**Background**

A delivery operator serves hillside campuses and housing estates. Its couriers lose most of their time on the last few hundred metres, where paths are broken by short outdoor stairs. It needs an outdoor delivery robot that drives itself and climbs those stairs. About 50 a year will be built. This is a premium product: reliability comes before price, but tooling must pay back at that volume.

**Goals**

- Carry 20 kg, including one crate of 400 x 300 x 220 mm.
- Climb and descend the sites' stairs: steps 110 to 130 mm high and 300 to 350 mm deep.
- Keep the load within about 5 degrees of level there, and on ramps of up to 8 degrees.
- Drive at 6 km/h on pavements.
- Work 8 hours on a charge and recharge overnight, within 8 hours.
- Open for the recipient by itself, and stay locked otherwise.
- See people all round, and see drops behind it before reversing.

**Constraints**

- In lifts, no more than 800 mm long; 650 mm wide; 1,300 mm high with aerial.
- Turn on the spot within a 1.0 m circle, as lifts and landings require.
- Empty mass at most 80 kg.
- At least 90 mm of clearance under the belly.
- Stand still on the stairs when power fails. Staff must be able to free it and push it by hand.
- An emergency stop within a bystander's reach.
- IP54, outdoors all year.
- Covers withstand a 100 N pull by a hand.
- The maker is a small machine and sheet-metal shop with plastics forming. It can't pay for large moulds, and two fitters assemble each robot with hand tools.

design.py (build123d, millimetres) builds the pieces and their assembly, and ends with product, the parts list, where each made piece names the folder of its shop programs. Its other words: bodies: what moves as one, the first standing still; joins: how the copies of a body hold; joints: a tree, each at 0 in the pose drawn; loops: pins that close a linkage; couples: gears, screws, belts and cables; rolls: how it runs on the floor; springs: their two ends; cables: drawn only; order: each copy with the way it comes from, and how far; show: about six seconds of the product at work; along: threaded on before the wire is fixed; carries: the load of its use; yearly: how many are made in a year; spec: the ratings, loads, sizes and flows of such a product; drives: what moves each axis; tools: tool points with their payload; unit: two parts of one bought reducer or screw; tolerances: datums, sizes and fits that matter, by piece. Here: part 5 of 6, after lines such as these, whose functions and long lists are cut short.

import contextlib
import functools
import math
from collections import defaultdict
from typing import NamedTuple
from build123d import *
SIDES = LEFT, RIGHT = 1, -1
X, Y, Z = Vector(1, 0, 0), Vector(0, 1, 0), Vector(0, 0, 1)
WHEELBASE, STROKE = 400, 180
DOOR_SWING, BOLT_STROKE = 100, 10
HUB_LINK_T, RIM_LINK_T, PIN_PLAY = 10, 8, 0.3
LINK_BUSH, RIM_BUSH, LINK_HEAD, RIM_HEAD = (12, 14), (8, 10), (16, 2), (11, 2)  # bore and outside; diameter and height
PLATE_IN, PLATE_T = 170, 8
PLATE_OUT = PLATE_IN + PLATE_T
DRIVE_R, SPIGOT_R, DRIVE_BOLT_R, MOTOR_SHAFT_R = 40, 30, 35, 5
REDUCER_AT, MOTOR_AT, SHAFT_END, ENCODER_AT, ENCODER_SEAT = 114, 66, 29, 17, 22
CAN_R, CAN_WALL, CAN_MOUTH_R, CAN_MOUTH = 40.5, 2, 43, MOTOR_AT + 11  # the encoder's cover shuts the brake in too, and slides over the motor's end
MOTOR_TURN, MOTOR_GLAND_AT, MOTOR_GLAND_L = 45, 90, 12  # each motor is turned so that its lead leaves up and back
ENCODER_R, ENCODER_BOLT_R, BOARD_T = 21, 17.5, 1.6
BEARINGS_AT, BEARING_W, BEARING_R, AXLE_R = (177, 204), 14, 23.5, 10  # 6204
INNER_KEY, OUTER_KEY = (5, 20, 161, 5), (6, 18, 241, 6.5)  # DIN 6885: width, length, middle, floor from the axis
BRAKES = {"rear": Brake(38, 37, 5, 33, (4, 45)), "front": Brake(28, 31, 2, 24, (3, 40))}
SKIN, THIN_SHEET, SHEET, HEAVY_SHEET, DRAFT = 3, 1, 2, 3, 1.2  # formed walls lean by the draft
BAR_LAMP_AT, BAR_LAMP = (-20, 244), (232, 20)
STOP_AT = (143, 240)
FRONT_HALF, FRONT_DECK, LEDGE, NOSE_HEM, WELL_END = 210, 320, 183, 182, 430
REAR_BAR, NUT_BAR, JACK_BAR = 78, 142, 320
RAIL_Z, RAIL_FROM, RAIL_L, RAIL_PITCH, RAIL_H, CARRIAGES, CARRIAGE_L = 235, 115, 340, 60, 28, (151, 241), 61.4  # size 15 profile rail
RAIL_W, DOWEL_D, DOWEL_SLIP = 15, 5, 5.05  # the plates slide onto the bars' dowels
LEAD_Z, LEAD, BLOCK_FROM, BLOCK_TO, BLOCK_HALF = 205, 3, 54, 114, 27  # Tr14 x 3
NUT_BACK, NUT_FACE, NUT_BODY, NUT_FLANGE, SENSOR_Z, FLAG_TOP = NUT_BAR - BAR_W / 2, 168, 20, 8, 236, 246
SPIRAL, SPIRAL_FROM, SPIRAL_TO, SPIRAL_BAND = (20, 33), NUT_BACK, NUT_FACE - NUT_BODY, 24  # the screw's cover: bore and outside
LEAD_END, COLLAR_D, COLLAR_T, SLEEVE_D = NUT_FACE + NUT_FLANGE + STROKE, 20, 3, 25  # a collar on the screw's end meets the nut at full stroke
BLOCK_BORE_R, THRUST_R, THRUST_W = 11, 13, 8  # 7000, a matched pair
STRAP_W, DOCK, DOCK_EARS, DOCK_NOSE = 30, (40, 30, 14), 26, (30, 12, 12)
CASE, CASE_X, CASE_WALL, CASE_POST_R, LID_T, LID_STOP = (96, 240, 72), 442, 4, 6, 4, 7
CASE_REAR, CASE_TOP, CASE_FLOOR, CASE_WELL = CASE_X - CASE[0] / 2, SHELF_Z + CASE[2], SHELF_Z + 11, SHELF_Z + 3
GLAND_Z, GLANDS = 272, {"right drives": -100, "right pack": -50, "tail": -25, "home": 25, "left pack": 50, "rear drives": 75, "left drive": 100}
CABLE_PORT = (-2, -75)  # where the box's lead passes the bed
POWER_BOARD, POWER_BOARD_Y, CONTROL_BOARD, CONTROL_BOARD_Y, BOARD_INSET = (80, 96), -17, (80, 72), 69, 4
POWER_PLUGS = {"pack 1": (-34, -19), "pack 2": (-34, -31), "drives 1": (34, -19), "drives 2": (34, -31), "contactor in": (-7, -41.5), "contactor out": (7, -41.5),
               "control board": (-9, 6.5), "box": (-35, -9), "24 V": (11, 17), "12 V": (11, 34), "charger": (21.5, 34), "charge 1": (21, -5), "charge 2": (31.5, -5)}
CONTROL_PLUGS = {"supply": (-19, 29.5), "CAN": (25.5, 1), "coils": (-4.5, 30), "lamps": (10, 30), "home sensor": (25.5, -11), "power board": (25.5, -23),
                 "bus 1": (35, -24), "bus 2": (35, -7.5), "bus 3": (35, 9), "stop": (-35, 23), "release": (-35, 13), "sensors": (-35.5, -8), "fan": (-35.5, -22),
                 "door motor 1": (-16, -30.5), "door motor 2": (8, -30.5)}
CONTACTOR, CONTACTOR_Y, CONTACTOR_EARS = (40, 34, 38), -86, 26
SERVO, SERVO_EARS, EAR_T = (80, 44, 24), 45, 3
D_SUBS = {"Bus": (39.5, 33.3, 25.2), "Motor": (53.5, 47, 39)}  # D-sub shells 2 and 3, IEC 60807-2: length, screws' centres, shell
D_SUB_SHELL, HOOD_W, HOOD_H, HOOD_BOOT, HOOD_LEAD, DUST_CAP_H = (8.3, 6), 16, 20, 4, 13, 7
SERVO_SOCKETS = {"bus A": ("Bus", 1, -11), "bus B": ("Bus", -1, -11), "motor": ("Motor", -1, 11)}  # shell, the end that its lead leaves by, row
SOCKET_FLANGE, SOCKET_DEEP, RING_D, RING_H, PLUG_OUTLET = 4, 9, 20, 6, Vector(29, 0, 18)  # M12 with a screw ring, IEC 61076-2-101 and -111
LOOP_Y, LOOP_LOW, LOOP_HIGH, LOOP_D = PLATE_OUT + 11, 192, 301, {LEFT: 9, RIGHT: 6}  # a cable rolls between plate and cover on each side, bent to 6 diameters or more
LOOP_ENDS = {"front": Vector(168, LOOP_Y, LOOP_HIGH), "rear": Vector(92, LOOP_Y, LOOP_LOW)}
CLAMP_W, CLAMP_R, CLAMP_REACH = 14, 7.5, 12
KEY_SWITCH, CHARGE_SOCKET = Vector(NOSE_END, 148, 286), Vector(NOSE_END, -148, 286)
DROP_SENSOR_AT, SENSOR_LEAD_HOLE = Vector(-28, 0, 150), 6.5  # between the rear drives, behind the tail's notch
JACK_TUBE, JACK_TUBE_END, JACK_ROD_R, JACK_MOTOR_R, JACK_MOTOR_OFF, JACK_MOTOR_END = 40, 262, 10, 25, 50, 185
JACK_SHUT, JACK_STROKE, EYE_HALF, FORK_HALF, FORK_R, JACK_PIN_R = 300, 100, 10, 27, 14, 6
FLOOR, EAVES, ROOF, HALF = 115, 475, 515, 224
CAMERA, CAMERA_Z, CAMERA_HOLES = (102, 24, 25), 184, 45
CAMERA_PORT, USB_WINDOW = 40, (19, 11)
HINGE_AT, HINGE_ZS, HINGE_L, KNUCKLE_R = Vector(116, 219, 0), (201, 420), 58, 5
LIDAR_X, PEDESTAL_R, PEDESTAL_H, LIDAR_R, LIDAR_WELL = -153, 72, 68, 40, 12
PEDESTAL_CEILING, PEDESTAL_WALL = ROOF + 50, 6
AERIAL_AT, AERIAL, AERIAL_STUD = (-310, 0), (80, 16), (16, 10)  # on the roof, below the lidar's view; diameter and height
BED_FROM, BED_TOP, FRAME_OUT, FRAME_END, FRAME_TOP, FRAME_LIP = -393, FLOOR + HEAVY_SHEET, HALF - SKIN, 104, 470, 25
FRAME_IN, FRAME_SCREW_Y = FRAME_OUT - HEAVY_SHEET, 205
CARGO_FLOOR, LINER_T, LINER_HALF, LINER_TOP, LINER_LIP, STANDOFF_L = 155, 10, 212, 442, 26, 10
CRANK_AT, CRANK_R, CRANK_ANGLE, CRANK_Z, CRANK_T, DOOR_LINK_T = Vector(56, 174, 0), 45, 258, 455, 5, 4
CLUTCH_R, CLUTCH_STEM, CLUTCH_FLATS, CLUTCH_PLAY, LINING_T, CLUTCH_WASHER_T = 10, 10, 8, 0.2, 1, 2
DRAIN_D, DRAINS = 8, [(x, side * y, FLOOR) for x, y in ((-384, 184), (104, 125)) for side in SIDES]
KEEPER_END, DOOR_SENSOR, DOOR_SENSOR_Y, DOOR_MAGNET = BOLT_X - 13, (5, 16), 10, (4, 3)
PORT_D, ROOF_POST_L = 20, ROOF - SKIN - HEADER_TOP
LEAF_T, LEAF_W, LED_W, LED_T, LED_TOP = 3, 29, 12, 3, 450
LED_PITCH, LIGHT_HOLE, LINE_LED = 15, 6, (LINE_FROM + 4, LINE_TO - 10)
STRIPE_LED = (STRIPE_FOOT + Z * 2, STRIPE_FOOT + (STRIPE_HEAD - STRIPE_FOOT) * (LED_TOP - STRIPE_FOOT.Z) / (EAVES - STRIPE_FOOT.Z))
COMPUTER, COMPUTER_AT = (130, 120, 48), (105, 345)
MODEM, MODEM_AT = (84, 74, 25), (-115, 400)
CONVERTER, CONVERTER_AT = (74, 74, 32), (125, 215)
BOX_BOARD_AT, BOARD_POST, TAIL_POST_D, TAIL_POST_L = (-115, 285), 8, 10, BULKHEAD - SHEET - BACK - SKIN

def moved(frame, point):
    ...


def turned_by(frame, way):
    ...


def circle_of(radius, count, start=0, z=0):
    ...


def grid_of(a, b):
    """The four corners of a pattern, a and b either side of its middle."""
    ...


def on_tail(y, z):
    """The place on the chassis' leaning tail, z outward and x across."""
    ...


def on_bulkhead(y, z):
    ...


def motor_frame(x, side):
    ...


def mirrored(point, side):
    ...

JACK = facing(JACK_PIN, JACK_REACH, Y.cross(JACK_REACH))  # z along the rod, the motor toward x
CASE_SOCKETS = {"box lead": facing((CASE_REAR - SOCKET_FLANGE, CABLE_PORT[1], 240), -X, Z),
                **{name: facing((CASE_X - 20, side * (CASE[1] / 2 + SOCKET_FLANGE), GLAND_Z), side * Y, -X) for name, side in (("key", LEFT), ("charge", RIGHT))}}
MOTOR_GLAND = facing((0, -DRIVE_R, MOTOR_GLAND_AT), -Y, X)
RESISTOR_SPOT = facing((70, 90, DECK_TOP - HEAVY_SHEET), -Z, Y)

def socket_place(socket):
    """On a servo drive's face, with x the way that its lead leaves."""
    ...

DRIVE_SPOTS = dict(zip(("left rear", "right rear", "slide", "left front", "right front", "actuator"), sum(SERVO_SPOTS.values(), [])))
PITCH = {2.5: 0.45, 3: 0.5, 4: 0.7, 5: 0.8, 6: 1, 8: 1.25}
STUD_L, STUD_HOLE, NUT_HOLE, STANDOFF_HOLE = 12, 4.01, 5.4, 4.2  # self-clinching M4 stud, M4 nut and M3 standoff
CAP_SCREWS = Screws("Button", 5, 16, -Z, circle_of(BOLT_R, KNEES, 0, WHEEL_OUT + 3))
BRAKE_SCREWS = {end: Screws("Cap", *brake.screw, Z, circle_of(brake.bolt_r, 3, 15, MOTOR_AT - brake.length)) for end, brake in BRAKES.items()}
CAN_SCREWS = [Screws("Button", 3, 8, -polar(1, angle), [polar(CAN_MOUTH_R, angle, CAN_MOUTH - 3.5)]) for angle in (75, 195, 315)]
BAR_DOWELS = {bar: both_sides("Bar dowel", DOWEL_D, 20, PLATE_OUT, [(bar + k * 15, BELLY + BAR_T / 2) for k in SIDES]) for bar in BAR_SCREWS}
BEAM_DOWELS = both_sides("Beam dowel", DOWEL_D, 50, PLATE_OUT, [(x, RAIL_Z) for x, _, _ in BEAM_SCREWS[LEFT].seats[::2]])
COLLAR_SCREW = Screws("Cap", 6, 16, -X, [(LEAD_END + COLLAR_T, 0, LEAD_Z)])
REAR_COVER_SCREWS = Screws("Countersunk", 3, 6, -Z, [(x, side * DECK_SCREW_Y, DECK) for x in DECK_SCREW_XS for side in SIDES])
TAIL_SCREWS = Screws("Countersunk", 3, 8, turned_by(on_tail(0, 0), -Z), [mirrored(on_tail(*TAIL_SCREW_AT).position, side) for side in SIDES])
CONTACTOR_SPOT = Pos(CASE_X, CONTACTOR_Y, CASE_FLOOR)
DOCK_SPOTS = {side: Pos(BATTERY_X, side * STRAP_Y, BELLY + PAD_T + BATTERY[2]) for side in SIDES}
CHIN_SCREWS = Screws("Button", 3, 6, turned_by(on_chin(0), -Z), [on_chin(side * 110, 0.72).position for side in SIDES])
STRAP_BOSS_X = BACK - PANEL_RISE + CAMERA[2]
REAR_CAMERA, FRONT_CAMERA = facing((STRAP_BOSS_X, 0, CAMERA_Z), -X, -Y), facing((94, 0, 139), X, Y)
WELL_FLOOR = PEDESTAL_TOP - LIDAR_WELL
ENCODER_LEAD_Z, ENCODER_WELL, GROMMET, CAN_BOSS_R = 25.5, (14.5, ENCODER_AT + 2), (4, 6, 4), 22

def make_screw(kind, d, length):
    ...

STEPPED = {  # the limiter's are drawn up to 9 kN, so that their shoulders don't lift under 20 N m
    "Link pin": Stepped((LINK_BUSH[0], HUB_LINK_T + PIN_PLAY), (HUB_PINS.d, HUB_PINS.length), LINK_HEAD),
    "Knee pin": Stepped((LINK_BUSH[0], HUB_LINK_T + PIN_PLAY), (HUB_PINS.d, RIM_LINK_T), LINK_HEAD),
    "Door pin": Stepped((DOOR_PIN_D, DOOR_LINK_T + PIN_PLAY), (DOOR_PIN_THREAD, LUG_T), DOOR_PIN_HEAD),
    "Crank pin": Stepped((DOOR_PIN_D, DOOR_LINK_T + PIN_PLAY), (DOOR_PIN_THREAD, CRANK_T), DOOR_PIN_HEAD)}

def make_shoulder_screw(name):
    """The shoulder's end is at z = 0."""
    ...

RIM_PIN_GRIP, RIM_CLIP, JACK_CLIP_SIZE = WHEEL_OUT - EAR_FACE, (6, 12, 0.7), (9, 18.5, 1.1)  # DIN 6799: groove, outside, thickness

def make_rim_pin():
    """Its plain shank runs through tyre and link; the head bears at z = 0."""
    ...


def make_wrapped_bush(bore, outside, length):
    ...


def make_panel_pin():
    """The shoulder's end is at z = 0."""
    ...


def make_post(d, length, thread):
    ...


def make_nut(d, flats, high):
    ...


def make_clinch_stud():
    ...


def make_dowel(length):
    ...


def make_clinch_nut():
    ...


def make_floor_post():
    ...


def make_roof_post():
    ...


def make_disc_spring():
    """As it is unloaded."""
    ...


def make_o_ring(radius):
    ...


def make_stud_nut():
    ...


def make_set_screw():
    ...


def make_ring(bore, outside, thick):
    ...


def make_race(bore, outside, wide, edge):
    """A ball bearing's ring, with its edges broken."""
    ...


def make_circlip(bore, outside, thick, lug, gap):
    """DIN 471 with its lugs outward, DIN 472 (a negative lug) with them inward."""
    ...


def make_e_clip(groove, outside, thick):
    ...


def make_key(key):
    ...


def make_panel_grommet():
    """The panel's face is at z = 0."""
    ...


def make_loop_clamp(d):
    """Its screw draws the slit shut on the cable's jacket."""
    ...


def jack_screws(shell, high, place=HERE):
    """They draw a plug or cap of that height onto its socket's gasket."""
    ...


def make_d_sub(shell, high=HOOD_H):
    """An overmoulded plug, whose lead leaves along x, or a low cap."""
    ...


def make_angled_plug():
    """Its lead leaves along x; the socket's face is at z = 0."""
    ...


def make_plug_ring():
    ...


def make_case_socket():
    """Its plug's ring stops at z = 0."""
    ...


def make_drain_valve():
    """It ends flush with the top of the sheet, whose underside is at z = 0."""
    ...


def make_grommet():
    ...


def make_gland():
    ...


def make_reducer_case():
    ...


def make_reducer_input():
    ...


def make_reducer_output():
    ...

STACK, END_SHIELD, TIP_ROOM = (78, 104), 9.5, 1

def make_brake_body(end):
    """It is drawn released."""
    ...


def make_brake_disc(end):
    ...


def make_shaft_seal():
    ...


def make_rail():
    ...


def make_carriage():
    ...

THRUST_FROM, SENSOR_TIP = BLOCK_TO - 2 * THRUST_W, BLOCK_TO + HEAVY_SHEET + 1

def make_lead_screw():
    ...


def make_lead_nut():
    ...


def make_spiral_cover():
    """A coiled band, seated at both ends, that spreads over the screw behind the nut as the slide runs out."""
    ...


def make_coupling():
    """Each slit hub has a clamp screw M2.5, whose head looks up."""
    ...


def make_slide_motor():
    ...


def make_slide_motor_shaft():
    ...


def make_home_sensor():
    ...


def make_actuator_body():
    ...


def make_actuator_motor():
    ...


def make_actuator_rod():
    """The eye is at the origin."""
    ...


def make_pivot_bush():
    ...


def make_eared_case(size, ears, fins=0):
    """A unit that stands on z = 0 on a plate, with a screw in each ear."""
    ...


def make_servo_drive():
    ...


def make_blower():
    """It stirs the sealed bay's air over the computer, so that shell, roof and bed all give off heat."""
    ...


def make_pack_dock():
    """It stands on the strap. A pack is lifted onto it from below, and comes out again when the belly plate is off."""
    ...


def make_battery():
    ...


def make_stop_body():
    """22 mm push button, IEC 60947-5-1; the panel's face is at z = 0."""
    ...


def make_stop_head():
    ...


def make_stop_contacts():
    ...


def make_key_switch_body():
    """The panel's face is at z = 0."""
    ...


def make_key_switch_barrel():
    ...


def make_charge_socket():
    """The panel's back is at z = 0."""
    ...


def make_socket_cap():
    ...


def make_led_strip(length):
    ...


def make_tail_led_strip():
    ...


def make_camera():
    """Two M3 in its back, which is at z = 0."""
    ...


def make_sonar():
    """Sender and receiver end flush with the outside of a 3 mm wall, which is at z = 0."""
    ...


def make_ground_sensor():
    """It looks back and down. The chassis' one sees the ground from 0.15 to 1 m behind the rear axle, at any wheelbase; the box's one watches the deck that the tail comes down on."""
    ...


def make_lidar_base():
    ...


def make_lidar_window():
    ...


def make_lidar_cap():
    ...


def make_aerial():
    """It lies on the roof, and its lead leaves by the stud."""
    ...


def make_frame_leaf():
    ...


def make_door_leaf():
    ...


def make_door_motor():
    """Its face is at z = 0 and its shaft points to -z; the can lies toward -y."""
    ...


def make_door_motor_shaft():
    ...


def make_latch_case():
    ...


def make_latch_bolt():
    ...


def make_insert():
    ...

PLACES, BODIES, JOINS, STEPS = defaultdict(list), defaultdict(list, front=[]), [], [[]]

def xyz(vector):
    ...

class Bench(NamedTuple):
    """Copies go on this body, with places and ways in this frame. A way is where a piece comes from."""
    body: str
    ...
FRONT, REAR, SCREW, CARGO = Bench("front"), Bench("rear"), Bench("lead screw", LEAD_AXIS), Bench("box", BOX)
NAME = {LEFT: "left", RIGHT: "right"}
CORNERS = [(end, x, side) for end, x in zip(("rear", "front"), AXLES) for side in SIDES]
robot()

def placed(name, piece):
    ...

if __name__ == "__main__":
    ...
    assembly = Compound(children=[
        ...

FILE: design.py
        *placed("Reducer case", make_reducer_case()),  # Reducer case
        *placed("Reducer input", make_reducer_input()),  # Reducer input
        *placed("Reducer output", make_reducer_output()),  # Reducer output
        *placed("Rear brake body", make_brake_body("rear")),  # Rear brake body
        *placed("Rear brake disc", make_brake_disc("rear")),  # Rear brake disc
        *placed("Front brake body", make_brake_body("front")),  # Front brake body
        *placed("Front brake disc", make_brake_disc("front")),  # Front brake disc
        *placed("Encoder magnet", make_ring(0, 6, 3)),  # Encoder magnet
        *placed("Wheel bearing outer ring", make_race(28.8, 2 * BEARING_R, BEARING_W, 0.6)),  # Wheel bearing outer ring
        *placed("Wheel bearing inner ring", make_race(2 * AXLE_R, 28.6, BEARING_W, 0.6)),  # Wheel bearing inner ring
        *placed("Bore circlip", make_circlip(42, 49.5, 1.75, -6.4, 7.3)),  # Bore circlip
        *placed("Shaft circlip", make_circlip(19, 24.2, 1.2, 4, 3.6)),  # Shaft circlip
        *placed("Shaft seal", make_shaft_seal()),  # Shaft seal
        *placed("Reducer key", make_key(INNER_KEY)),  # Reducer key
        *placed("Hub key", make_key(OUTER_KEY)),  # Hub key
        *placed("Axle washer", make_ring(17, 30, 3)),  # Axle washer
        *placed("Axle nut, thread lock", make_nut(16, 24, 14.8)),  # Axle nut, thread lock
        *placed("Link pin", make_shoulder_screw("Link pin")),  # Link pin
        *placed("Knee pin", make_shoulder_screw("Knee pin")),  # Knee pin
        *placed("Door pin", make_shoulder_screw("Door pin")),  # Door pin
        *placed("Crank pin", make_shoulder_screw("Crank pin")),  # Crank pin
        *placed("Rim pin", make_rim_pin()),  # Rim pin
        *placed("Rim clip", make_e_clip(*RIM_CLIP)),  # Rim clip
        *placed("Link bush", make_wrapped_bush(*LINK_BUSH, HUB_LINK_T)),  # Link bush
        *placed("Rim bush", make_wrapped_bush(*RIM_BUSH, RIM_LINK_T)),  # Rim bush
        *placed("Profile rail", make_rail()),  # Profile rail
        *placed("Rail carriage", make_carriage()),  # Rail carriage
        *placed("Lead screw", make_lead_screw()),  # Lead screw
        *placed("Lead nut", make_lead_nut()),  # Lead nut
        *placed("Spiral cover", make_spiral_cover()),  # Spiral cover
        *placed("Screw bearing outer ring", make_race(15.3, 2 * THRUST_R, THRUST_W, 0.3)),  # Screw bearing outer ring
        *placed("Screw bearing inner ring", make_race(10, 15.1, THRUST_W, 0.3)),  # Screw bearing inner ring
        *placed("Lock nut, thread lock", make_nut(10, 16, 5)),  # Lock nut, thread lock
        *placed("Coupling", make_coupling()),  # Coupling
        *placed("Slide motor", make_slide_motor()),  # Slide motor
        *placed("Slide motor shaft", make_slide_motor_shaft()),  # Slide motor shaft
        *placed("Home sensor", make_home_sensor()),  # Home sensor
        *placed("Sensor nut", make_nut(8, 13, 4)),  # Sensor nut
        *placed("Stop collar", make_ring(6.4, COLLAR_D, COLLAR_T)),  # Stop collar
        *placed("Bar dowel", make_dowel(BAR_DOWELS[REAR_BAR][LEFT].length)),  # Bar dowel
        *placed("Beam dowel", make_dowel(BEAM_DOWELS[LEFT].length)),  # Beam dowel
        *placed("Actuator body", make_actuator_body()),  # Actuator body
        *placed("Actuator motor", make_actuator_motor()),  # Actuator motor
        *placed("Actuator rod", make_actuator_rod()),  # Actuator rod
        *placed("E-clip", make_e_clip(*JACK_CLIP_SIZE)),  # E-clip
        *placed("Pivot bush", make_pivot_bush()),  # Pivot bush
        *placed("Battery", make_battery()),  # Battery
        *placed("Servo drive", make_servo_drive()),  # Servo drive
        *placed("Power plug", make_angled_plug()),  # Power plug
        *placed("Key plug", make_angled_plug()),  # Key plug
        *placed("Charge lead plug", make_angled_plug()),  # Charge lead plug
        *placed("Power plug ring", make_plug_ring()),  # Power plug ring
        *placed("Key plug ring", make_plug_ring()),  # Key plug ring
        *placed("Charge lead plug ring", make_plug_ring()),  # Charge lead plug ring
        *placed("Bus plug", make_d_sub("Bus")),  # Bus plug
        *placed("Motor plug", make_d_sub("Motor")),  # Motor plug
        *placed("Bus cap", make_d_sub("Bus", DUST_CAP_H)),  # Bus cap
        *placed("Drain valve", make_drain_valve()),  # Drain valve
        *placed("Power socket", make_case_socket()),  # Power socket
        *placed("Key socket", make_case_socket()),  # Key socket
        *placed("Charge lead socket", make_case_socket()),  # Charge lead socket
        *placed("Pack dock", make_pack_dock()),  # Pack dock
        *placed("Braking resistor", make_eared_case((72, 30, 20), SERVO_EARS, 4)),  # Braking resistor
        *placed("Contactor", make_eared_case(CONTACTOR, CONTACTOR_EARS)),  # Contactor
        *placed("Grommet", make_grommet()),  # Grommet
        *placed("Panel grommet", make_panel_grommet()),  # Panel grommet
        *placed("Loop clamp 9", make_loop_clamp(LOOP_D[LEFT])),  # Loop clamp 9
        *placed("Loop clamp 6", make_loop_clamp(LOOP_D[RIGHT])),  # Loop clamp 6
        *placed("Key switch body", make_key_switch_body()),  # Key switch body
        *placed("Key switch barrel", make_key_switch_barrel()),  # Key switch barrel
        *placed("Key switch nut", make_nut(19, 22, 2.5)),  # Key switch nut
        *placed("Charge socket", make_charge_socket()),  # Charge socket
        *placed("Socket nut", make_nut(16, 19, 3)),  # Socket nut
        *placed("Socket cap", make_socket_cap()),  # Socket cap
        *placed("Cable gland", make_gland()),  # Cable gland
        *placed("Gland nut", make_nut(16, 22, 5)),  # Gland nut
        *placed("Blower", make_blower()),  # Blower
        *placed("Stop button body", make_stop_body()),  # Stop button body
        *placed("Stop button head", make_stop_head()),  # Stop button head
        *placed("Stop button nut", make_ring(22, 29, 6)),  # Stop button nut
        *placed("Stop button contacts", make_stop_contacts()),  # Stop button contacts
        *placed("Computer", make_eared_case(COMPUTER, COMPUTER[0] / 2 + 6, 14)),  # Computer
        *placed("Modem", make_eared_case(MODEM, MODEM[0] / 2 + 6)),  # Modem
        *placed("Converter", make_eared_case(CONVERTER, CONVERTER[0] / 2 + 6, 9)),  # Converter
        *placed("Lidar base", make_lidar_base()),  # Lidar base
        *placed("Lidar window", make_lidar_window()),  # Lidar window
        *placed("Lidar cap", make_lidar_cap()),  # Lidar cap
        *placed("O-ring", make_o_ring(LIDAR_R)),  # O-ring
        *placed("Aerial", make_aerial()),  # Aerial
        *placed("Depth camera", make_camera()),  # Depth camera
        *placed("Ultrasonic sensor", make_sonar()),  # Ultrasonic sensor
        *placed("Ground sensor", make_ground_sensor()),  # Ground sensor
        *placed("Bar LED strip", make_led_strip(BAR_LAMP[0] - BAR_LAMP[1])),  # Bar LED strip
        *placed("Line LED strip", make_led_strip(LINE_LED[1] - LINE_LED[0])),  # Line LED strip
        *placed("Stripe LED strip", make_led_strip((STRIPE_LED[1] - STRIPE_LED[0]).length)),  # Stripe LED strip
        *placed("Tail LED strip", make_tail_led_strip()),  # Tail LED strip
        *placed("Hinge frame leaf", make_frame_leaf()),  # Hinge frame leaf
        *placed("Hinge door leaf", make_door_leaf()),  # Hinge door leaf
        *placed("Door motor", make_door_motor()),  # Door motor
        *placed("Door motor shaft", make_door_motor_shaft()),  # Door motor shaft
        *placed("Latch solenoid", make_latch_case()),  # Latch solenoid
        *placed("Latch bolt", make_latch_bolt()),  # Latch bolt
        *placed("Clutch lining", make_ring(10.2, 2 * CLUTCH_R, LINING_T)),  # Clutch lining
        *placed("Disc spring", make_disc_spring()),  # Disc spring
        *placed("Insert", make_insert()),  # Insert
        *placed("Panel pin", make_panel_pin()),  # Panel pin
        *placed("Door sensor", make_ring(0, *DOOR_SENSOR)),  # Door sensor
        *placed("Door magnet", make_ring(0, *DOOR_MAGNET)),  # Door magnet
        *placed("Set screw, thread lock", make_set_screw()),  # Set screw, thread lock
        *placed("Cover post", make_post(4, FRONT_HALF - SHEET - PLATE_OUT, 8)),  # Cover post
        *placed("Floor post", make_floor_post()),  # Floor post
        *placed("Roof post", make_roof_post()),  # Roof post
        *placed("Board post", make_post(3, BOARD_POST, 6)),  # Board post
        *placed("Pedestal post", make_post(4, PEDESTAL_CEILING - ROOF, 8)),  # Pedestal post
        *placed("Clinch stud", make_clinch_stud()),  # Clinch stud
        *placed("Clinch nut", make_clinch_nut()),  # Clinch nut
        *placed("Clinch standoff", make_ring(3, STANDOFF_HOLE, BOARD_POST + SHEET)),  # Clinch standoff
        *placed("Stud nut", make_stud_nut()),  # Stud nut
        *placed("Button screw M3x12, nylon patch", make_screw("Button", 3, 12)),  # Button screw M3x12, nylon patch
        *placed("Button screw M3x25, nylon patch", make_screw("Button", 3, 25)),  # Button screw M3x25, nylon patch
        *placed("Button screw M3x6, nylon patch", make_screw("Button", 3, 6)),  # Button screw M3x6, nylon patch
        *placed("Button screw M3x8, nylon patch", make_screw("Button", 3, 8)),  # Button screw M3x8, nylon patch
        *placed("Button screw M4x10, nylon patch", make_screw("Button", 4, 10)),  # Button screw M4x10, nylon patch
        *placed("Button screw M4x12, nylon patch", make_screw("Button", 4, 12)),  # Button screw M4x12, nylon patch
        *placed("Button screw M4x16, nylon patch", make_screw("Button", 4, 16)),  # Button screw M4x16, nylon patch
        *placed("Button screw M4x25, nylon patch", make_screw("Button", 4, 25)),  # Button screw M4x25, nylon patch
        *placed("Button screw M4x6, nylon patch", make_screw("Button", 4, 6)),  # Button screw M4x6, nylon patch
        *placed("Button screw M4x8, nylon patch", make_screw("Button", 4, 8)),  # Button screw M4x8, nylon patch
        *placed("Button screw M5x12, nylon patch", make_screw("Button", 5, 12)),  # Button screw M5x12, nylon patch
        *placed("Button screw M5x16, nylon patch", make_screw("Button", 5, 16)),  # Button screw M5x16, nylon patch
        *placed("Button screw M5x8, nylon patch", make_screw("Button", 5, 8)),  # Button screw M5x8, nylon patch
        *placed("Cap screw M2.5x6, nylon patch", make_screw("Cap", 2.5, 6)),  # Cap screw M2.5x6, nylon patch
        *placed("Cap screw M3x12, nylon patch", make_screw("Cap", 3, 12)),  # Cap screw M3x12, nylon patch
        *placed("Cap screw M3x40, nylon patch", make_screw("Cap", 3, 40)),  # Cap screw M3x40, nylon patch
        *placed("Cap screw M4x12, nylon patch", make_screw("Cap", 4, 12)),  # Cap screw M4x12, nylon patch
        *placed("Cap screw M4x16, nylon patch", make_screw("Cap", 4, 16)),  # Cap screw M4x16, nylon patch
        *placed("Cap screw M4x20, nylon patch", make_screw("Cap", 4, 20)),  # Cap screw M4x20, nylon patch
        *placed("Cap screw M4x45, nylon patch", make_screw("Cap", 4, 45)),  # Cap screw M4x45, nylon patch
        *placed("Cap screw M4x50, nylon patch", make_screw("Cap", 4, 50)),  # Cap screw M4x50, nylon patch
        *placed("Cap screw M4x70, nylon patch", make_screw("Cap", 4, 70)),  # Cap screw M4x70, nylon patch
        *placed("Cap screw M5x12, nylon patch", make_screw("Cap", 5, 12)),  # Cap screw M5x12, nylon patch
        *placed("Cap screw M6x16, nylon patch", make_screw("Cap", 6, 16)),  # Cap screw M6x16, nylon patch
        *placed("Cap screw M6x20, nylon patch", make_screw("Cap", 6, 20)),  # Cap screw M6x20, nylon patch
        *placed("Cap screw M6x25, nylon patch", make_screw("Cap", 6, 25)),  # Cap screw M6x25, nylon patch
        *placed("Cap screw M6x50, nylon patch", make_screw("Cap", 6, 50)),  # Cap screw M6x50, nylon patch
        *placed("Countersunk screw M3x16, nylon patch", make_screw("Countersunk", 3, 16)),  # Countersunk screw M3x16, nylon patch
        *placed("Countersunk screw M3x6, nylon patch", make_screw("Countersunk", 3, 6)),  # Countersunk screw M3x6, nylon patch
        *placed("Countersunk screw M3x8, nylon patch", make_screw("Countersunk", 3, 8)),  # Countersunk screw M3x8, nylon patch
        *placed("Countersunk screw M4x8, nylon patch", make_screw("Countersunk", 4, 8)),  # Countersunk screw M4x8, nylon patch
        *placed("Tapping screw 2.9x9.5", make_screw("Tapping", 2.9, 9.5)),  # Tapping screw 2.9x9.5
    ])


def made(material, finish, *names):
    return {name: {"folder": name.lower().replace(" ", "_"), "material": material, "finish": finish} for name in names}


def bought(what, material, finish, grams, *threads, **words):
    return {"bought": what, "material": material, "finish": finish, "grams": grams, **({"threads": sum(threads, [])} if threads else {}), **words}


def thread(d, spots, way, depth, male=False, pitch=None):
    return [{"male": male, "d": d, "pitch": pitch or PITCH[d], "from": xyz(spot), "to": xyz(Vector(spot) + way * depth)} for spot in spots]


def tapped_for(screws, grip, room=0.3):
    """The threads in a bought unit that take these screws, past what they clamp."""
    return thread(screws.d, [Vector(seat) + screws.way * grip for seat in screws.seats], screws.way, screws.length - grip + room)


def shoulder_screw(name, grams):
    (d, high), (m, long), head = STEPPED[name]
    return bought(f"stepped screw, class 10.9, ground shoulder {d} x {high:g}, M{m} x {long}, head {head[0]} x {head[1]}, zinc-nickel, with thread lock", "alloy steel 42CrMo4", "zinc steel", grams,
                  thread(m, [(0, 0, 0)], -Z, long, True))


def wrapped_bush(bore, outside, length, grams):
    return bought(f"wrapped composite bush {bore} x {outside} x {length}", "mild steel strip with sintered bronze and PTFE lining", "tin-plated steel", grams)


def hexagon_post(d, length, stud, grams):
    return bought(f"male-female hexagon standoff M{d} x {length} + {stud}", "stainless steel 303", "stainless steel", grams,
                  thread(d, [(0, 0, 0)], -Z, stud, True), thread(d, [(0, 0, length)], -Z, min(length - 2, 10)))


def standard_screw(name):
    kind, _, size, *_ = name.replace(",", "").split()
    coloured = {CAP_SCREWS.name: "blackened stainless steel", CHIN_SCREWS.name: "blackened stainless steel", REAR_COVER_SCREWS.name: WHITE_PAINT, TAIL_SCREWS.name: WHITE_PAINT}
    return {"bought": f"{STANDARDS[kind]} {size}", "finish": coloured.get(name, "zinc steel" if kind == "Cap" else "stainless steel")}


def led_strip(colour, watts, grams):
    return bought(f"LED strip, potted in polyurethane, {colour}, 12 V {watts} W", "polyurethane", "white plastic", grams)


STANDARDS = {"Cap": "ISO4762", "Button": "ISO7380", "Countersunk": "ISO10642", "Tapping": "TAPPING"}
ALUMINIUM, SHEET_ALUMINIUM = "aluminium 6061-T6", "aluminium 5052-H32"
WHITE, WHITE_PAINT, BLACK = "#f1f2f4 plastic", "#f1f2f4 paint", "#1d1e22 anodised"
MOTOR = "brushless motor 36 V 250 W, 0.8 N m, 3000 rpm, 80 mm, Hall sensors, rear shaft 10, fixed lead, IP65"
REDUCER = "planetary gearbox 25:1, two stages, 80 mm, hollow output, 75 N m peak"
REAR_BRAKE = "spring-applied brake 2 N m, 24 V 15 W, bore 10, 76 x 37, with steel friction plate"
FRONT_BRAKE = "spring-applied brake 1 N m, 24 V 9 W, bore 10, 56 x 29, with steel friction plate"
RAIL = f"profile rail and carriage 15, standard, {RAIL_L} long, 11.4 kN, thin-chrome plated, with end and bottom seals"
LEAD_SET = "lead screw Tr14 x 3 with flanged nut, ends machined"
THRUST_BEARING = "angular contact ball bearing 7000, 10 x 26 x 8, 30 degrees, sealed, ground to be paired back to back, 5.3 kN"
SLIDE_MOTOR = "planetary gear motor 36 V 80 W, brushless, 8:1, 1.6 N m, 440 rpm, 42 mm, with encoder, IP65"
ACTUATOR = f"linear actuator 36 V 150 W, brushless, 1500 N, 2000 N peak, stroke {JACK_STROKE}, 28 mm/s, self-locking, with encoder and adjustable end switches, IP65"
STOP = "low-profile emergency stop for a 22 mm hole, latching mushroom 40 mm, 2 NC, IP65"
KEY = "key switch for a 19 mm hole, off, on and a third position with spring return, 4 NO, IP65"
SOCKET = "sealed M12 panel socket with nut, T-coded, rear mount, four contacts of 12 A, 63 V"
M12_PLUG, M12_SOCKET = "circular cable plug M12 {}, angled, {}", "circular connector M12 {}, panel, front mount, {}"
M12_KINDS = {"Power": ("L", "5 pins, 63 V, 16 A"), "Key": ("A", "8 pins, 30 V, 2 A"), "Charge lead": ("T", "4 pins, 63 V, 12 A")}  # coded, so that no plug fits another's socket
LIDAR_UNIT = "3D lidar, 32 lines, 80 mm, 12 V 16 W, Ethernet"
HINGE = f"butt hinge {HINGE_L} mm, stainless, black"
DOOR_MOTOR = "worm gear motor 12 V 10 rpm, 1 N m, 46 x 32, shaft 6 mm, with encoder and suppression capacitors"
LATCH = f"solenoid bolt 12 V 6 W, stroke {BOLT_STROKE}, spring-locked, with bolt switch and release cord"

PIECES = {
    **made("ASA", WHITE, "Rear cover", "Nose cover", "Roof", "Tail shell", "Left side panel", "Right side panel", "Back wall"),
    **made("PA12", WHITE_PAINT, "Tail panel", "Left wedge cover", "Right wedge cover", "Left door", "Right door", "Notch return"),
    **made("PA12", "light grey plastic", "Slot hood", "Screw sleeve", "Door stop", "Left jamb", "Right jamb", "Spiral seat"),
    **made(SHEET_ALUMINIUM, WHITE_PAINT, "Left front cover", "Right front cover", "Bed"),
    **made(ALUMINIUM, WHITE_PAINT, "Pedestal"),
    **made("PETG", "#ff6a62 plastic", "Tail lens"),
    **made("acrylic", "#8f9cff plastic", "Bar lens", "Line lens"),
    **made("acrylic", "clear plastic", "Camera pane"),
    **made("resin", "#8f9cff plastic", "Left stripe lens", "Right stripe lens"),
    **made("TPU", "#1b1c20 rubber", "Elastic wheel"),
    **made(ALUMINIUM, BLACK, "Hub", "Hub cap", "Hub link", "Rim link", "Bearing housing", "Encoder cover", "Rear plate", "Front plate"),
    **made("structural steel S355", "blackened steel", "Door link"),
    **made("alloy steel 42CrMo4", "zinc steel", "Stub axle"),
    **made("stainless steel 420", "stainless steel", "Pivot pin", "Actuator pin"),
    **made("stainless steel 304", "stainless steel", "Bearing cover", "Door crank", "Clutch hub"),
    **made(ALUMINIUM, "aluminium", "Bearing spacer", "Axle sleeve", "Cross bar", "Slide beam", "Beam spacer", "Screw block", "Nut bracket", "Actuator bracket",
           "Electronics case", "Pivot arm", "Yoke", "Clevis", "Tail post", "Crank stop", "Lintel"),
    **made(SHEET_ALUMINIUM, "aluminium", "Rear deck", "Shelf", "Battery strap", "Tail tab", "Case lid", "Left side frame", "Right side frame", "Bulkhead",
           "Cargo floor", "Header", "Roof bridge", "Chin tab", "Camera bar", "Camera bracket", "Side liner", "Top liner", "Threshold"),

    **made(SHEET_ALUMINIUM, BLACK, "Rear guard", "Belly plate", "Sensor bracket"),
    **made("foam", "dark grey foam", "Back liner", "Door seal", "Head seal", "Brow seal", "Meeting strip", "Battery pad", "Case gasket", "Pedestal gasket"),
    **made("stainless steel 304", "stainless steel", "Clutch washer"),
    **made("FR4", "green plastic", "Power board", "Control board", "Encoder board"),

    "Wheel motor case": bought(MOTOR, "aluminium", "black paint", 470, *[tapped_for(BRAKE_SCREWS[end], brake.length, TIP_ROOM) for end, brake in BRAKES.items()],
                               *[tapped_for(screws, CAN_MOUTH_R - DRIVE_R, TIP_ROOM) for screws in CAN_SCREWS]),
    "Wheel motor stator": bought(MOTOR, "copper", "copper", 330),
    "Wheel motor rotor": bought(MOTOR, "steel", "steel", 300),
    "Reducer case": bought(REDUCER, "aluminium and steel", "aluminium", 850, thread(6, circle_of(DRIVE_BOLT_R, 4, 45, PLATE_IN), -Z, 11), thread(4, circle_of(DRIVE_BOLT_R, 4, 45, REDUCER_AT), Z, 9.4)),
    "Reducer input": bought(REDUCER, "steel", "steel", 78),
    "Reducer output": bought(REDUCER, "steel", "steel", 100),
    "Rear brake body": bought(REAR_BRAKE, "mild steel S235", "zinc steel", 764),
    "Rear brake disc": bought(REAR_BRAKE, "steel hub, aluminium disc with linings", "black linings", 53),
    "Front brake body": bought(FRONT_BRAKE, "mild steel S235", "zinc steel", 340),
    "Front brake disc": bought(FRONT_BRAKE, "steel hub, aluminium disc with linings", "black linings", 25),
    "Encoder magnet": {"bought": "MAGNET 6x3"},
    "Wheel bearing outer ring": {"bought": "BEARING 6204"},
    "Wheel bearing inner ring": {"bought": "BEARING 6204"},
    "Bore circlip": bought("bore circlip DIN 472 47 x 1.75, groove 49.5 x 1.85", "spring steel", "blackened spring steel", 6.5, flexible=True),
    "Shaft circlip": bought("shaft circlip DIN 471 20 x 1.2, groove 19 x 1.3", "spring steel", "blackened spring steel", 1.3, flexible=True),
    "Shaft seal": bought("rotary shaft seal 30 x 47 x 7, type AS, nbr", "rubber", "black rubber", 15.8),
    "Reducer key": bought("round-ended key 5 x 5 x 20, DIN 6885", "steel C45", "steel", 3.7),
    "Hub key": bought("round-ended key 6 x 6 x 18, DIN 6885", "steel C45", "steel", 4.7),
    "Axle washer": {"bought": "ISO7089 M16"},
    "Axle nut, thread lock": {"bought": "ISO4032 M16x1.5"},
    "Link pin": shoulder_screw("Link pin", 15),
    "Knee pin": shoulder_screw("Knee pin", 14),
    "Rim pin": bought(f"pin with head and groove, {RIM_BUSH[0]} g6, grip {RIM_PIN_GRIP}, hardened", "stainless steel 420", "stainless steel", 18),
    "Rim clip": {"bought": f"DIN6799 {RIM_CLIP[0]}", "finish": "stainless steel"},
    "Link bush": wrapped_bush(*LINK_BUSH, HUB_LINK_T, 3.06),
    "Rim bush": wrapped_bush(*RIM_BUSH, RIM_LINK_T, 1.7),

    "Profile rail": bought(RAIL, "bearing steel", "ground steel", 493),
    "Rail carriage": bought(RAIL, "bearing steel", "ground steel", 180, thread(4, [(x, y, RAIL_H) for x, y in grid_of(13, 13)], -Z, 5)),
    "Lead screw": bought(LEAD_SET, "stainless steel 304", "stainless steel", 270, thread(10, [(0, 0, THRUST_FROM - 9)], Z, 9, True, 1), thread(6, [(0, 0, LEAD_END)], -Z, COLLAR_SCREW.length)),
    "Stop collar": bought("thick washer 6.4 x 20 x 3", "stainless steel 304", "stainless steel", 6.7),
    "Lead nut": bought(LEAD_SET, "phosphor bronze", "bronze", 130),
    "Spiral cover": bought(f"telescopic spiral spring cover for a screw, bore {SPIRAL[0]}, {SPIRAL[1]} across, band {SPIRAL_BAND} x 0.25, 240 free, 10 to 25 N", "stainless spring steel 301", "stainless steel", 80),
    "Screw bearing outer ring": bought(THRUST_BEARING, "bearing steel", "ground steel", 12),
    "Screw bearing inner ring": bought(THRUST_BEARING, "bearing steel", "ground steel", 7),
    "Lock nut, thread lock": {"bought": "ISO4035 M10x1"},
    "Coupling": bought("beam coupling with clamp hubs, 20 x 25, bores 8 and 8, 2.5 N m", "aluminium", "aluminium", 17),
    "Slide motor": bought(SLIDE_MOTOR, "steel", "black paint", 680, thread(4, circle_of(17.5, 4, 45, BLOCK_FROM), -Z, 9)),
    "Slide motor shaft": bought(SLIDE_MOTOR, "steel", "steel", 12),
    "Home sensor": bought("inductive proximity sensor M8 x 1, range 4 mm, 12 V", "stainless steel", "stainless steel", 15, thread(8, [(0, 0, SENSOR_TIP)], Z, 30, True, 1)),
    "Sensor nut": {"bought": "ISO4035 M8x1"},
    "Bar dowel": {"bought": f"ISO2338 {DOWEL_D}x{BAR_DOWELS[REAR_BAR][LEFT].length}"},
    "Beam dowel": {"bought": f"ISO2338 {DOWEL_D}x{BEAM_DOWELS[LEFT].length}"},

    "Actuator body": bought(ACTUATOR, "aluminium", "aluminium", 1350),
    "Actuator motor": bought(ACTUATOR, "steel", "black paint", 650),
    "Actuator rod": bought(ACTUATOR, "hard-chromed steel", "chrome", 380),
    "E-clip": {"bought": "DIN6799 9"},
    "Pivot bush": bought("flanged composite bush 20 x 23 x 11.5, flange 30", "mild steel strip with sintered bronze and PTFE lining", "tin-plated steel", 12),

    "Battery": bought("lithium-ion battery 36 V 14 Ah, with protection board, 30 A fuse and thermistor, sunk socket with switch input and charge contacts, IP65", "lithium-ion cells", "black plastic", 2700),
    "Servo drive": bought("servo drive 18 to 50 V, 10 A, 25 A peak, CAN, 24 V logic input, IP65, with sealed D-sub sockets: two 7W2 and one 13W3", "aluminium", "blackened steel", 170,
                          *[tapped_for(jack_screws(shell, 0, socket_place(socket)), 0) for socket, (shell, _, _) in SERVO_SOCKETS.items()]),
    "Braking resistor": bought("braking resistor 4.7 ohm 100 W with its own chopper, which switches in at 44 V, aluminium housed, potted", "aluminium", "brass", 110),
    "Contactor": bought("DC contactor 48 V 100 A, coil 24 V 4 W", "pa6", "black plastic", 130),
    "Grommet": bought("sealing cable bush 4 x 6 x 4", "rubber", "black rubber", 0.2),
    "Panel grommet": bought("rubber grommet for a 20 mm hole, 20 x 15, 3 mm panel", "rubber", "black rubber", 2.2, flexible=True),
    **{f"Loop clamp {d}": bought(f"single clamp for a {d} mm cable, one screw M4", "pa66", "black plastic", 6) for d in LOOP_D.values()},
    "Bus plug": bought("overmoulded D-sub 7W2, side outlet, 2 contacts of 30 A and 5 of 5 A, IP67 when screwed down", "TPU and brass", "black rubber", 21),
    "Motor plug": bought("overmoulded D-sub 13W3, side outlet, 3 contacts of 20 A and 10 of 5 A, IP67 when screwed down", "TPU and brass", "black rubber", 28),
    "Bus cap": bought("sealing cap for a D-sub of shell 2, IP67", "pa66", "black plastic", 3.5),
    **{f"{kind} plug": bought(M12_PLUG.format(*pins), "pa66", "black plastic", 9.4) for kind, pins in M12_KINDS.items()},
    **{f"{kind} plug ring": bought(M12_PLUG.format(*pins), "brass", "nickel", 13.5, thread(12, [(0, 0, 0)], -Z, SOCKET_DEEP - 0.5, True, 1)) for kind, pins in M12_KINDS.items()},
    **{f"{kind} socket": bought(M12_SOCKET.format(*pins), "brass", "nickel", 15, thread(16, [(0, 0, -SOCKET_FLANGE)], -Z, 8, True, 1.5), thread(12, [(0, 0, 0)], -Z, SOCKET_DEEP, False, 1))
       for kind, pins in M12_KINDS.items()},
    "Drain valve": bought(f"duckbill drain valve, pressed into a hole of {DRAIN_D}, IP66", "pa66 and silicone", WHITE, 0.4),
    "Pack dock": bought("blind-mate battery connector, 40 A, with charge and switch contacts, sealed", "pa66", "black plastic", 30),
    "Key switch body": bought(KEY, "zinc alloy", "chrome", 34, thread(19, [(0, 0, -0.5)], -Z, 15.5, True, 1)),
    "Key switch barrel": bought(KEY, "brass", "chrome", 13),
    "Key switch nut": bought("hex lock nut M19x1, 22 across flats, 2.5 high", "brass", "nickel", 2.8, thread(19, [(0, 0, 0)], Z, 2.5, False, 1)),
    "Charge socket": bought(SOCKET, "brass", "nickel", 20, thread(16, [(0, 0, 0)], Z, 10, True, 1.5), thread(12, [(0, 0, 10)], -Z, 9, False, 1)),
    "Socket nut": bought(SOCKET, "brass", "nickel", 2.8, thread(16, [(0, 0, 0)], Z, 3, False, 1.5)),
    "Socket cap": bought("sealing cap for an M12 socket, IP67", "pa66", "black plastic", 1.4, thread(12, [(0, 0, 0)], -Z, 6, True, 1)),
    "Cable gland": {"bought": "GLAND M16"},
    "Gland nut": bought("lock nut M16 x 1.5 for a cable gland", "pa6", "black plastic", 1.2, thread(16, [(0, 0, 0)], Z, 5, False, 1.5)),
    "Stop button body": bought(STOP, "pa6", "#5a1018 plastic", 16, thread(22, [(0, 0, -0.5)], -Z, 9.2, True, 1.5)),
    "Stop button head": bought(STOP, "pa6", "red plastic", 14),
    "Stop button nut": bought(STOP, "pa6", "grey plastic", 4, thread(22, [(0, 0, 0)], Z, 6, False, 1.5)),
    "Stop button contacts": bought(STOP, "pa6", "grey plastic", 28),
    "Computer": bought("fanless embedded computer 12 V 25 W, with CAN, Ethernet and USB", "aluminium", "black paint", 850),
    "Modem": bought("LTE and Wi-Fi router with satellite receiver, 12 V 5 W", "aluminium", "dark grey paint", 130),
    "Converter": bought("DC-DC converter 36 V to 12 V, 120 W, potted", "aluminium", "aluminium", 290),
    "Blower": bought("radial blower 60 x 60 x 25, 12 V 2 W, 14 m3/h, ball bearings", "PBT", "black plastic", 50),
    "Lidar base": bought(LIDAR_UNIT, "aluminium", "dark grey paint", 190, thread(3, circle_of(30, 4, 45, WELL_FLOOR), Z, 8)),
    "Lidar window": bought(LIDAR_UNIT, "PC", "#101018 plastic", 160),
    "Lidar cap": bought(LIDAR_UNIT, "aluminium", "aluminium", 110),
    "O-ring": {"bought": "ORING 80x2"},
    "Aerial": bought("flat LTE and GNSS aerial 80 x 16 for plastic roofs, M16 x 1.5 stud, fixed lead, IP67", "ABS", WHITE, 90, thread(AERIAL_STUD[0], [(0, 0, 0)], -Z, AERIAL_STUD[1], True, 1.5)),
    "Depth camera": bought("stereo depth camera, USB, 5 V 3 W, IP65", "aluminium", "#101014 plastic", 100, thread(3, [(side * CAMERA_HOLES / 2, 0, 0) for side in SIDES], Z, 6)),
    "Ultrasonic sensor": bought("ultrasonic sensor, sealed, 5 V, RS-485 with its own address", "ABS", "black plastic", 15),
    "Ground sensor": bought("time-of-flight ground sensor, 8 x 8 zones over 45 degrees, sealed, 5 V, RS-485 with its own address", "ABS", "black plastic", 14, thread(3, [(0, side * 9, 0) for side in SIDES], -Z, 7)),
    "Bar LED strip": led_strip("blue", 2, 9),
    "Line LED strip": led_strip("blue", 3, 16),
    "Stripe LED strip": led_strip("blue", 1, 5),
    "Tail LED strip": led_strip("red, side-bending", 7, 42),

    "Hinge frame leaf": bought(HINGE, "stainless steel 304", "black paint", 52, thread(3, [(-19, FRAME_IN - HINGE_AT.Y, k * 18) for k in SIDES], -Y, LEAF_T)),
    "Hinge door leaf": bought(HINGE, "stainless steel 304", "black paint", 48),
    "Door motor": bought(DOOR_MOTOR, "zinc alloy", "zinc alloy", 150, thread(3, [(k * 9, y, 0) for y in (-25, 8) for k in SIDES], Z, 5)),
    "Door motor shaft": bought(DOOR_MOTOR, "steel", "steel", 5.6),
    "Door pin": shoulder_screw("Door pin", 4.5),
    "Crank pin": shoulder_screw("Crank pin", 4),
    "Latch solenoid": bought(LATCH, "steel", "zinc steel", 120, thread(3, [(side * 20, 0, 0) for side in SIDES], Z, 5)),
    "Latch bolt": bought(LATCH, "steel", "steel", 35),
    "Clutch lining": bought("friction washer 10.2 x 20 x 1, organic lining", "phenolic friction material", "dark grey plastic", 0.4),
    "Disc spring": bought("disc spring DIN 2093 B, 20 x 10.2 x 0.8, 748 N", "spring steel 51CrV4", "blackened steel", 1.5, flexible=True),
    "Insert": {"bought": "INSERT M5x8"},
    "Panel pin": bought("low-head stepped screw, shoulder 4 x 3.1, M3 x 3, with thread lock", "stainless steel 303", WHITE_PAINT, 0.8, thread(3, [(0, 0, 0)], -Z, HEAVY_SHEET, True)),
    "Door sensor": bought("reed sensor, 5 x 16, normally open, potted", "pa66", "black plastic", 0.8),
    "Door magnet": {"bought": "MAGNET 4x3"},
    "Set screw, thread lock": {"bought": "ISO4026 M4x6"},
    "Cover post": hexagon_post(4, FRONT_HALF - SHEET - PLATE_OUT, 8, 9.5),
    "Floor post": bought("female-female hexagon standoff M4 x 35", "stainless steel 303", "stainless steel", 9.4, thread(4, [(0, 0, 0)], Z, 12), thread(4, [(0, 0, CARGO_FLOOR - SHEET - BED_TOP)], -Z, 12)),
    "Roof post": bought(f"bonding standoff M4 x {ROOF_POST_L}, base 23", "stainless steel 303", "stainless steel", 18, thread(4, [(0, 0, 0)], Z, 12)),
    "Board post": hexagon_post(3, BOARD_POST, 6, 1.6),
    "Pedestal post": hexagon_post(4, PEDESTAL_CEILING - ROOF, 8, 16),
    "Clinch stud": {"bought": f"STUD M4x{STUD_L}"},
    "Clinch nut": {"bought": "CLINCH M4"},
    "Clinch standoff": {"bought": f"STANDOFF M3x{BOARD_POST + SHEET}"},
    "Stud nut": {"bought": "ISO10511 M4"},
    **{name: standard_screw(name) for name in sorted(PLACES) if name.split()[0] in STANDARDS},
}


def hinge(name, on, at, axis, moves=None, **words):
    return {"name": name, "type": "hinge", "on": on, "moves": moves or name, "at": xyz(at), "axis": xyz(axis), **words}


def slide(name, on, at, axis, start, end, moves=None, **words):
    return {**hinge(name, on, at, axis, moves, **words), "type": "slide", "range": [start, end]}


def dowelled(depth, *sets):
    """The dowels' holes are reamed H7 and placed within 0.04."""
    return {"general": "ISO 2768-mK", "features": [{"at": xyz(Vector(seat) + dowels.way * depth), "size": "H7", "position": 0.04} for dowels in sets for seat in dowels.seats]}


def cable(d, *runs, finish="black rubber"):
    """Each run is a bench and points on it; a point's direction is that of its neighbours, unless it brings its own."""
    stops = [(bench, *(p if isinstance(p, list) else [p, None])) for bench, *points in runs for p in points]
    places = [moved(bench.frame, p) for bench, p, _ in stops]
    spans = [(b - a).normalized() for a, b in zip(places, places[1:])]
    ways = [turned_by(bench.frame, way) if way else (before + after).normalized() for (bench, _, way), before, after in zip(stops, spans[:1] + spans, spans + spans[-1:])]
    return {"d": d, "finish": finish, "through": [[bench.body, xyz(place), xyz(way)] for (bench, _, _), place, way in zip(stops, places, ways)]}


def through_gland(name):
    """Out of the case through a gland."""
    return [[(CASE_REAR + 8, GLANDS[name], GLAND_Z), -X], [(CASE_REAR - 25, GLANDS[name], GLAND_Z), -X]]


def out_of(unit, socket=None, high=HOOD_LEAD):
    """Where a lead leaves a plug on the case or on a drive, and its way."""
    if socket:
        place, outlet = DRIVE_SPOTS[unit] * socket_place(socket), (D_SUBS[SERVO_SOCKETS[socket][0]][0] / 2 + HOOD_BOOT, 0, high)
    else:
        place, outlet = CASE_SOCKETS[unit], PLUG_OUTLET
    return [moved(place, outlet), turned_by(place, X)]


def into(end, *socket):
    at, way = out_of(end, *socket) if isinstance(end, str) else end
    return [at, -way]


def side_step(start, end):
    """Two like arcs between ends that run the same way."""
    (a, way), b = (Vector(p) for p in start), Vector(end[0])
    chord = (b - a).normalized()
    return [[(a + b) / 2, chord * 2 * chord.dot(way) - way], end]


def case_end(end):
    """Where a wire in the case ends, and the way it leaves: a gland, socket or board plug by its name, or a terminal on the contactor by its x and y."""
    if end in GLANDS:
        return into(through_gland(end)[0])
    if end in CASE_SOCKETS:
        return [moved(CASE_SOCKETS[end], -Z * (SOCKET_FLANGE + 8)), turned_by(CASE_SOCKETS[end], -Z)]
    for plugs, board_y in ((POWER_PLUGS, POWER_BOARD_Y), (CONTROL_PLUGS, CONTROL_BOARD_Y)):
        if end in plugs:
            high = 15 if end.startswith(("pack", "drives")) else 10
            return [Vector(*plugs[end], BOARD_POST + BOARD_T + high) + (CASE_X, board_y, CASE_FLOOR), Z]
    return [moved(CONTACTOR_SPOT, (*end, CONTACTOR[2])), Z]


def behind_plug(name):
    """Where a power wire enters the back of its plug."""
    return [case_end(name)[0] + Z * 14, -Z]


def case_wire(d, start, end, *points):
    return cable(d, (FRONT, case_end(start), *points, into(case_end(end))), finish=ORANGE if d > 2 else "black rubber")


def box_plug(name, along=0):
    """The top of a plug on the box's control board."""
    x, y = CONTROL_PLUGS[name]
    return [moved(on_bulkhead(*BOX_BOARD_AT), (x + along, y, BOARD_POST + BOARD_T + 10)), -X]


def slide_loop(side, before, after, **words):
    """From the front half round to the rear one; the bend rolls forward and back by half the stroke."""
    (x0, y, high), (x1, _, low) = (mirrored(at, side) for at in LOOP_ENDS.values())
    bend, radius = x0 + CLAMP_W + STROKE / 2, (high - low) / 2
    return cable(LOOP_D[side], (FRONT, *before, *[[(x0 + k * CLAMP_W / 2, y, high), X] for k in (-1, 1)], [(bend, y, high), X], [(bend + radius, y, low + radius), -Z], [(bend, y, low), -X]),
                 (REAR, *[[(x1 + k * CLAMP_W / 2, y, low), -X] for k in (1, -1)], *after), **words)


def wheel_leads(end, x, side, motor_way, brake_way):
    """The brake's pair joins the encoder's lead under the cover. That lead and the motor's both end in the one plug on the wheel's drive."""
    frame, half, drive, joint = motor_frame(x, side), Bench(end), f"{NAME[side]} {end}", (0, 3 - ENCODER_R, ENCODER_LEAD_Z)
    motor = Bench(end, frame)
    return [cable(7, (motor, [moved(MOTOR_GLAND, Z * MOTOR_GLAND_L), -Y]), (half, *motor_way, into(drive, "motor"))),
            cable(GROMMET[0], (motor, [joint, -Y], [(0, -CAN_R - 2, ENCODER_LEAD_Z), -Y]), (half, *brake_way, into(drive, "motor", HOOD_LEAD - 6))),
            cable(1.3, (motor, (12, -20, MOTOR_AT - BRAKES[end].length), (6, -19, ENCODER_LEAD_Z + 1.5), joint))]


ORANGE, UNDER_FLOOR, ATTIC = "orange rubber", BED_TOP + 10, 490
DOCK_LEADS = {side: [moved(spot, (DOCK[0] / 2, -side * 9.5, 8.5)), -X] for side, spot in DOCK_SPOTS.items()}
STOP_LEAD = [moved(on_tail(*STOP_AT), (0, 0, -47)), turned_by(on_tail(*STOP_AT), Z)]
BOX_LEAD_FORK = [(-412, -128, 178), Vector(0, 1, 1).normalized()]
CABLES = [
    case_wire(4, "left pack", "pack 1", (424, 40, 274), (422, 0, 280), (410, -25, 279), behind_plug("pack 1")),
    case_wire(4, "right pack", "pack 2", (433, -62, 282), (461, -45, 282), (443, -18, 283), (412, -41, 277), behind_plug("pack 2")),
    case_wire(3.5, "rear drives", "drives 1", (431, 62, 275), (460, 10, 277), (474, -25, 278), behind_plug("drives 1")),
    case_wire(3.5, "left drive", "drives 2", (440, 88, 279), (452, 9, 281), (464, -23, 282), behind_plug("drives 2")),
    case_wire(3.5, "right drives", "drives 2", (440, -102, 278), (470, -88, 280), (476, -59, 278), behind_plug("drives 2")),
    *[case_wire(5, name, (x, -10), [(CASE_X + x, POWER_BOARD_Y + y, 261), Z], *[(CASE_X + x, *at) for at in ((-64, 274), (-77, 280), (-90, 275))]) for name, (x, y) in POWER_PLUGS.items() if "contactor" in name],
    case_wire(2.5, "box lead", "box", (425, -64, 268), (428, -35, 267), (412, -25, 262)),
    case_wire(3, "charge", "charger", (426, -85, 268), (452, -40, 268), (462, 2, 258)),
    case_wire(2.5, "left pack", "charge 1", (425, 38, 266), (455, -10, 260)),
    case_wire(2.5, "right pack", "charge 2", (430, -44, 268), (464, -28, 260)),
    case_wire(2, "key", "left pack", (426, 85, 266), (418, 58, 268)),
    case_wire(2, "key", "right pack", (432, 60, 269), (432, -10, 269), (420, -46, 270)),
    case_wire(2, "key", "release", (424, 96, 266), (410, 85, 256)),
    case_wire(2, "rear drives", "bus 1", (436, 70, 265), (470, 52, 258)),
    case_wire(2, "right drives", "bus 2", (422, -98, 283), (460, -50, 267), (468, 20, 266), (475, 56, 256)),
    case_wire(2, "left drive", "bus 3", (440, 96, 268), (471, 84, 257)),
    case_wire(2, "box lead", "CAN", (423, -66, 260), (446, -10, 262), (464, 60, 256)),
    case_wire(2, "tail", "stop", (416, -12, 270), (412, 50, 260), (408, 84, 254)),
    case_wire(2, "tail", "lamps", (422, -13, 264), (444, 50, 262), (453, 89, 254)),
    case_wire(2, "tail", "sensors", (414, -12, 266), (410, 50, 256)),
    case_wire(2, "home", "home sensor", (430, 32, 263), (461, 52, 255)),
    case_wire(2, "12 V", "supply", (451, 26, 253), (429, 88, 254)),
    case_wire(2, "24 V", "supply", (447, 10, 256), (424, 88, 259)),
    case_wire(2, "control board", "power board", (439, -3, 254), (462, 38, 254)),
    case_wire(2, "coils", (16, 10), (440, 88, 258), (456, 10, 272), (458, -66, 274)),

    *[cable(10, (FRONT, *through_gland(f"{NAME[side]} pack"), (318, side * 58, 292), (289, side * 66, 305), DOCK_LEADS[side]), finish=ORANGE) for side in SIDES],
    *[cable(9, (FRONT, *through_gland(gland), *side_step(through_gland(gland)[1], into(drive, "bus B"))), finish=ORANGE) for gland, drive in (("left drive", "left front"), ("right drives", "right front"))],
    cable(9, (FRONT, out_of("right front", "bus A"), into("actuator", "bus B")), finish=ORANGE),
    cable(9, (REAR, out_of("left rear", "bus B"), into("right rear", "bus A")), finish=ORANGE),
    cable(9, (REAR, out_of("right rear", "bus B"), (7, -143, 273), (57, -160, 273), into("slide", "bus A")), finish=ORANGE),
    slide_loop(LEFT, [*through_gland("rear drives"), (329, 84, 287), (287, 105, 305), (165, 111, 302), (134, 124, 303), (122, 150, 302), (133, 178, 302)],
               [(52, 167, 192), (44, 138, 190), (44, 103, 201), (53, 94, 230), (46, 114, 261), (-2, 132, 271), into("left rear", "bus A")], finish=ORANGE),
    slide_loop(RIGHT, [*through_gland("tail"), (343, -34, 275), (305, -44, 302), (190, -50, 303), (130, -105, 303), (121, -150, 303), (133, -178, 302)],
               [(63, -178, 195), (56, -140, 198), (56, -90, 204), (40, -30, 236), (30, 50, 240), (12, 110, 238), (-6, 138, 247), STOP_LEAD]),
    *wheel_leads(*CORNERS[0], [(-49, 80, 207), (-34, 19, 224), (-14, -9, 254)], [(-31, 25, 207), (-12, 8, 239), (1, -2, 261)]),
    *wheel_leads(*CORNERS[1], [(-46, -95, 210), (-12, -128, 256)], [(-37, -42, 200), (-9, -101, 240), (1, -120, 264)]),
    *wheel_leads(*CORNERS[2], [(352, 100, 225), (342, 124, 262)], [(356, 45, 205), (345, 105, 250)]),
    *wheel_leads(*CORNERS[3], [(352, -100, 235), (342, -118, 280)], [(356, -45, 205), (345, -105, 260)]),
    cable(6, (REAR, out_of("slide", "bus B"), (80, 4, 275), [moved(RESISTOR_SPOT, (-36, 9, 12)), Y]), finish=ORANGE),
    cable(6, (REAR, out_of("slide", "motor"), (29, -12, 261), (-3, -7, 253), [(-25, 0, LEAD_Z + 21), -Z])),
    cable(3, (REAR, [DROP_SENSOR_AT, Z], (-12, 7, 168), (13, 19, 191), (22, 40, 215), (12, 108, 228), (-5, 137, 237), [moved(on_tail(*STOP_AT), (0, -9, -47)), STOP_LEAD[1]])),
    cable(3, (REAR, [moved(on_tail(*STOP_AT), (15, 0, -35)), -Y], (-44, 104, 246), [moved(on_tail(80, BAR_LAMP_AT[1]), -Z * (SKIN + LED_T)), -X])),
    cable(4, (FRONT, *through_gland("home"), (349, 29, 259), (336, 32, 226), (290, 29, 224), (215, 16, 230), [(NUT_FACE + 6, 0, SENSOR_Z), -X], [(SENSOR_TIP + 30, 0, SENSOR_Z), -X])),
    cable(4, (FRONT, out_of("key"), (380, 151, 267), (387, 164, 255), (417, 159, 259), (443, 157, 280), [KEY_SWITCH - X * 32, X])),  # above and outside the way of the rail and its catch screw
    cable(4, (FRONT, out_of("charge"), (378, -153, 262), (394, -165, 251), (416, -161, 259), (462, -152, 279), [CHARGE_SOCKET - X * 16, X])),
    # The actuator's inlet swings 39 mm over the tilt's range; its lead lies in a bow under the deck, with 25 mm to spare at the far end
    cable(6, (FRONT, out_of("actuator", "motor"), (250, -126, 304), [(297, -119, 307), X], [(331, -84, 306), Y], (328, -54, 302)), (Bench("actuator", JACK), [(40, -JACK_MOTOR_R, 27), Y])),

    cable(7, (FRONT, out_of("box lead")),
          (CARGO, [(*CABLE_PORT, FLOOR - 30), Z], [(*CABLE_PORT, BED_TOP + 2), Z], (-15, -86, 146), (-67, -128, 136), (-330, -149, 140), (-378, -150, 136), (-404, -142, 158),
           BOX_LEAD_FORK, (-412, -70, 212), (-400, 30, 236), [(-394, 88, 240), Y]), finish=ORANGE),
    cable(3, (CARGO, BOX_LEAD_FORK, (-417, -124, 220), (-416, -138, 272), into(box_plug("CAN")))),
    cable(5, (CARGO, [(-396, 140, 252), Z], [(-400, 140, 285), Z])),
    cable(4, (CARGO, [(-394, 105, 252), Z], (-400, 85, 274), (-420, -30, 284), (-414, -88, 310), into(box_plug("supply")))),
    cable(5, (CARGO, [(-394, 40, 385), -Y], [(-388, -73, 385), -Y])),
    cable(3, (CARGO, [(-400, 40, 300), -Y], (-412, -50, 298), (-414, -128, 288), into(box_plug("CAN")))),
    cable(2, (CARGO, box_plug("fan"), (-406, -68, 272), (-394, -42, 296), [(-386, -36, 315), Z])),
    cable(4, (CARGO, [(STRAP_BOSS_X, CAMERA_PORT, CAMERA_Z), X], (-428, 42, 194), (-420, 52, 240), [(-412, 60, 285), Z])),
    cable(4, (CARGO, [(FRONT_CAMERA.position.X, -CAMERA_PORT, FRONT_CAMERA.position.Z), -X], (60, -30, 134), (0, 40, UNDER_FLOOR), (-90, 138, UNDER_FLOOR), (-330, 146, UNDER_FLOOR),
              (-378, 146, 137), (-418, 120, 173), (-420, 84, 240), [(-412, 76, 285), Z])),
    cable(6, (CARGO, [(-398, 70, 405), Z], (-398, 58, 452), (-372, 36, 482), (-230, 8, 484), (-172, -1, 481), [(LIDAR_X - 2, 0, ROOF - 8), Z], [(LIDAR_X, 0, WELL_FLOOR), Z])),
    cable(3, (CARGO, [(-386, -95, 437), Z], (-384, -84, 466), (-362, -60, 482), (-328, -18, ATTIC), [(*AERIAL_AT, ROOF - AERIAL_STUD[1]), Z])),
    cable(4, (CARGO, box_plug("door motor 1"), (-422, -90, 275), (-424, -40, 400), (-400, -26, 466), (-330, -30, 476), (-60, 40, 492), (20, 80, 494), [(CRANK_AT.X, 112, 485), Y])),
    cable(4, (CARGO, box_plug("door motor 2"), (-426, -120, 275), (-428, -120, 400), (-400, -116, 466), (-330, -110, 476), (-60, -90, 492), (20, -84, 494), [(CRANK_AT.X, -112, 485), -Y])),
    cable(3, (CARGO, box_plug("coils"), (-412, -104, 330), (-416, -62, 410), (-396, -46, 466), (-330, -44, 474), (-60, -34, 490), (-12, -30, 494), (20, 0, 494), [(KEEPER_END, 8, 490), X])),
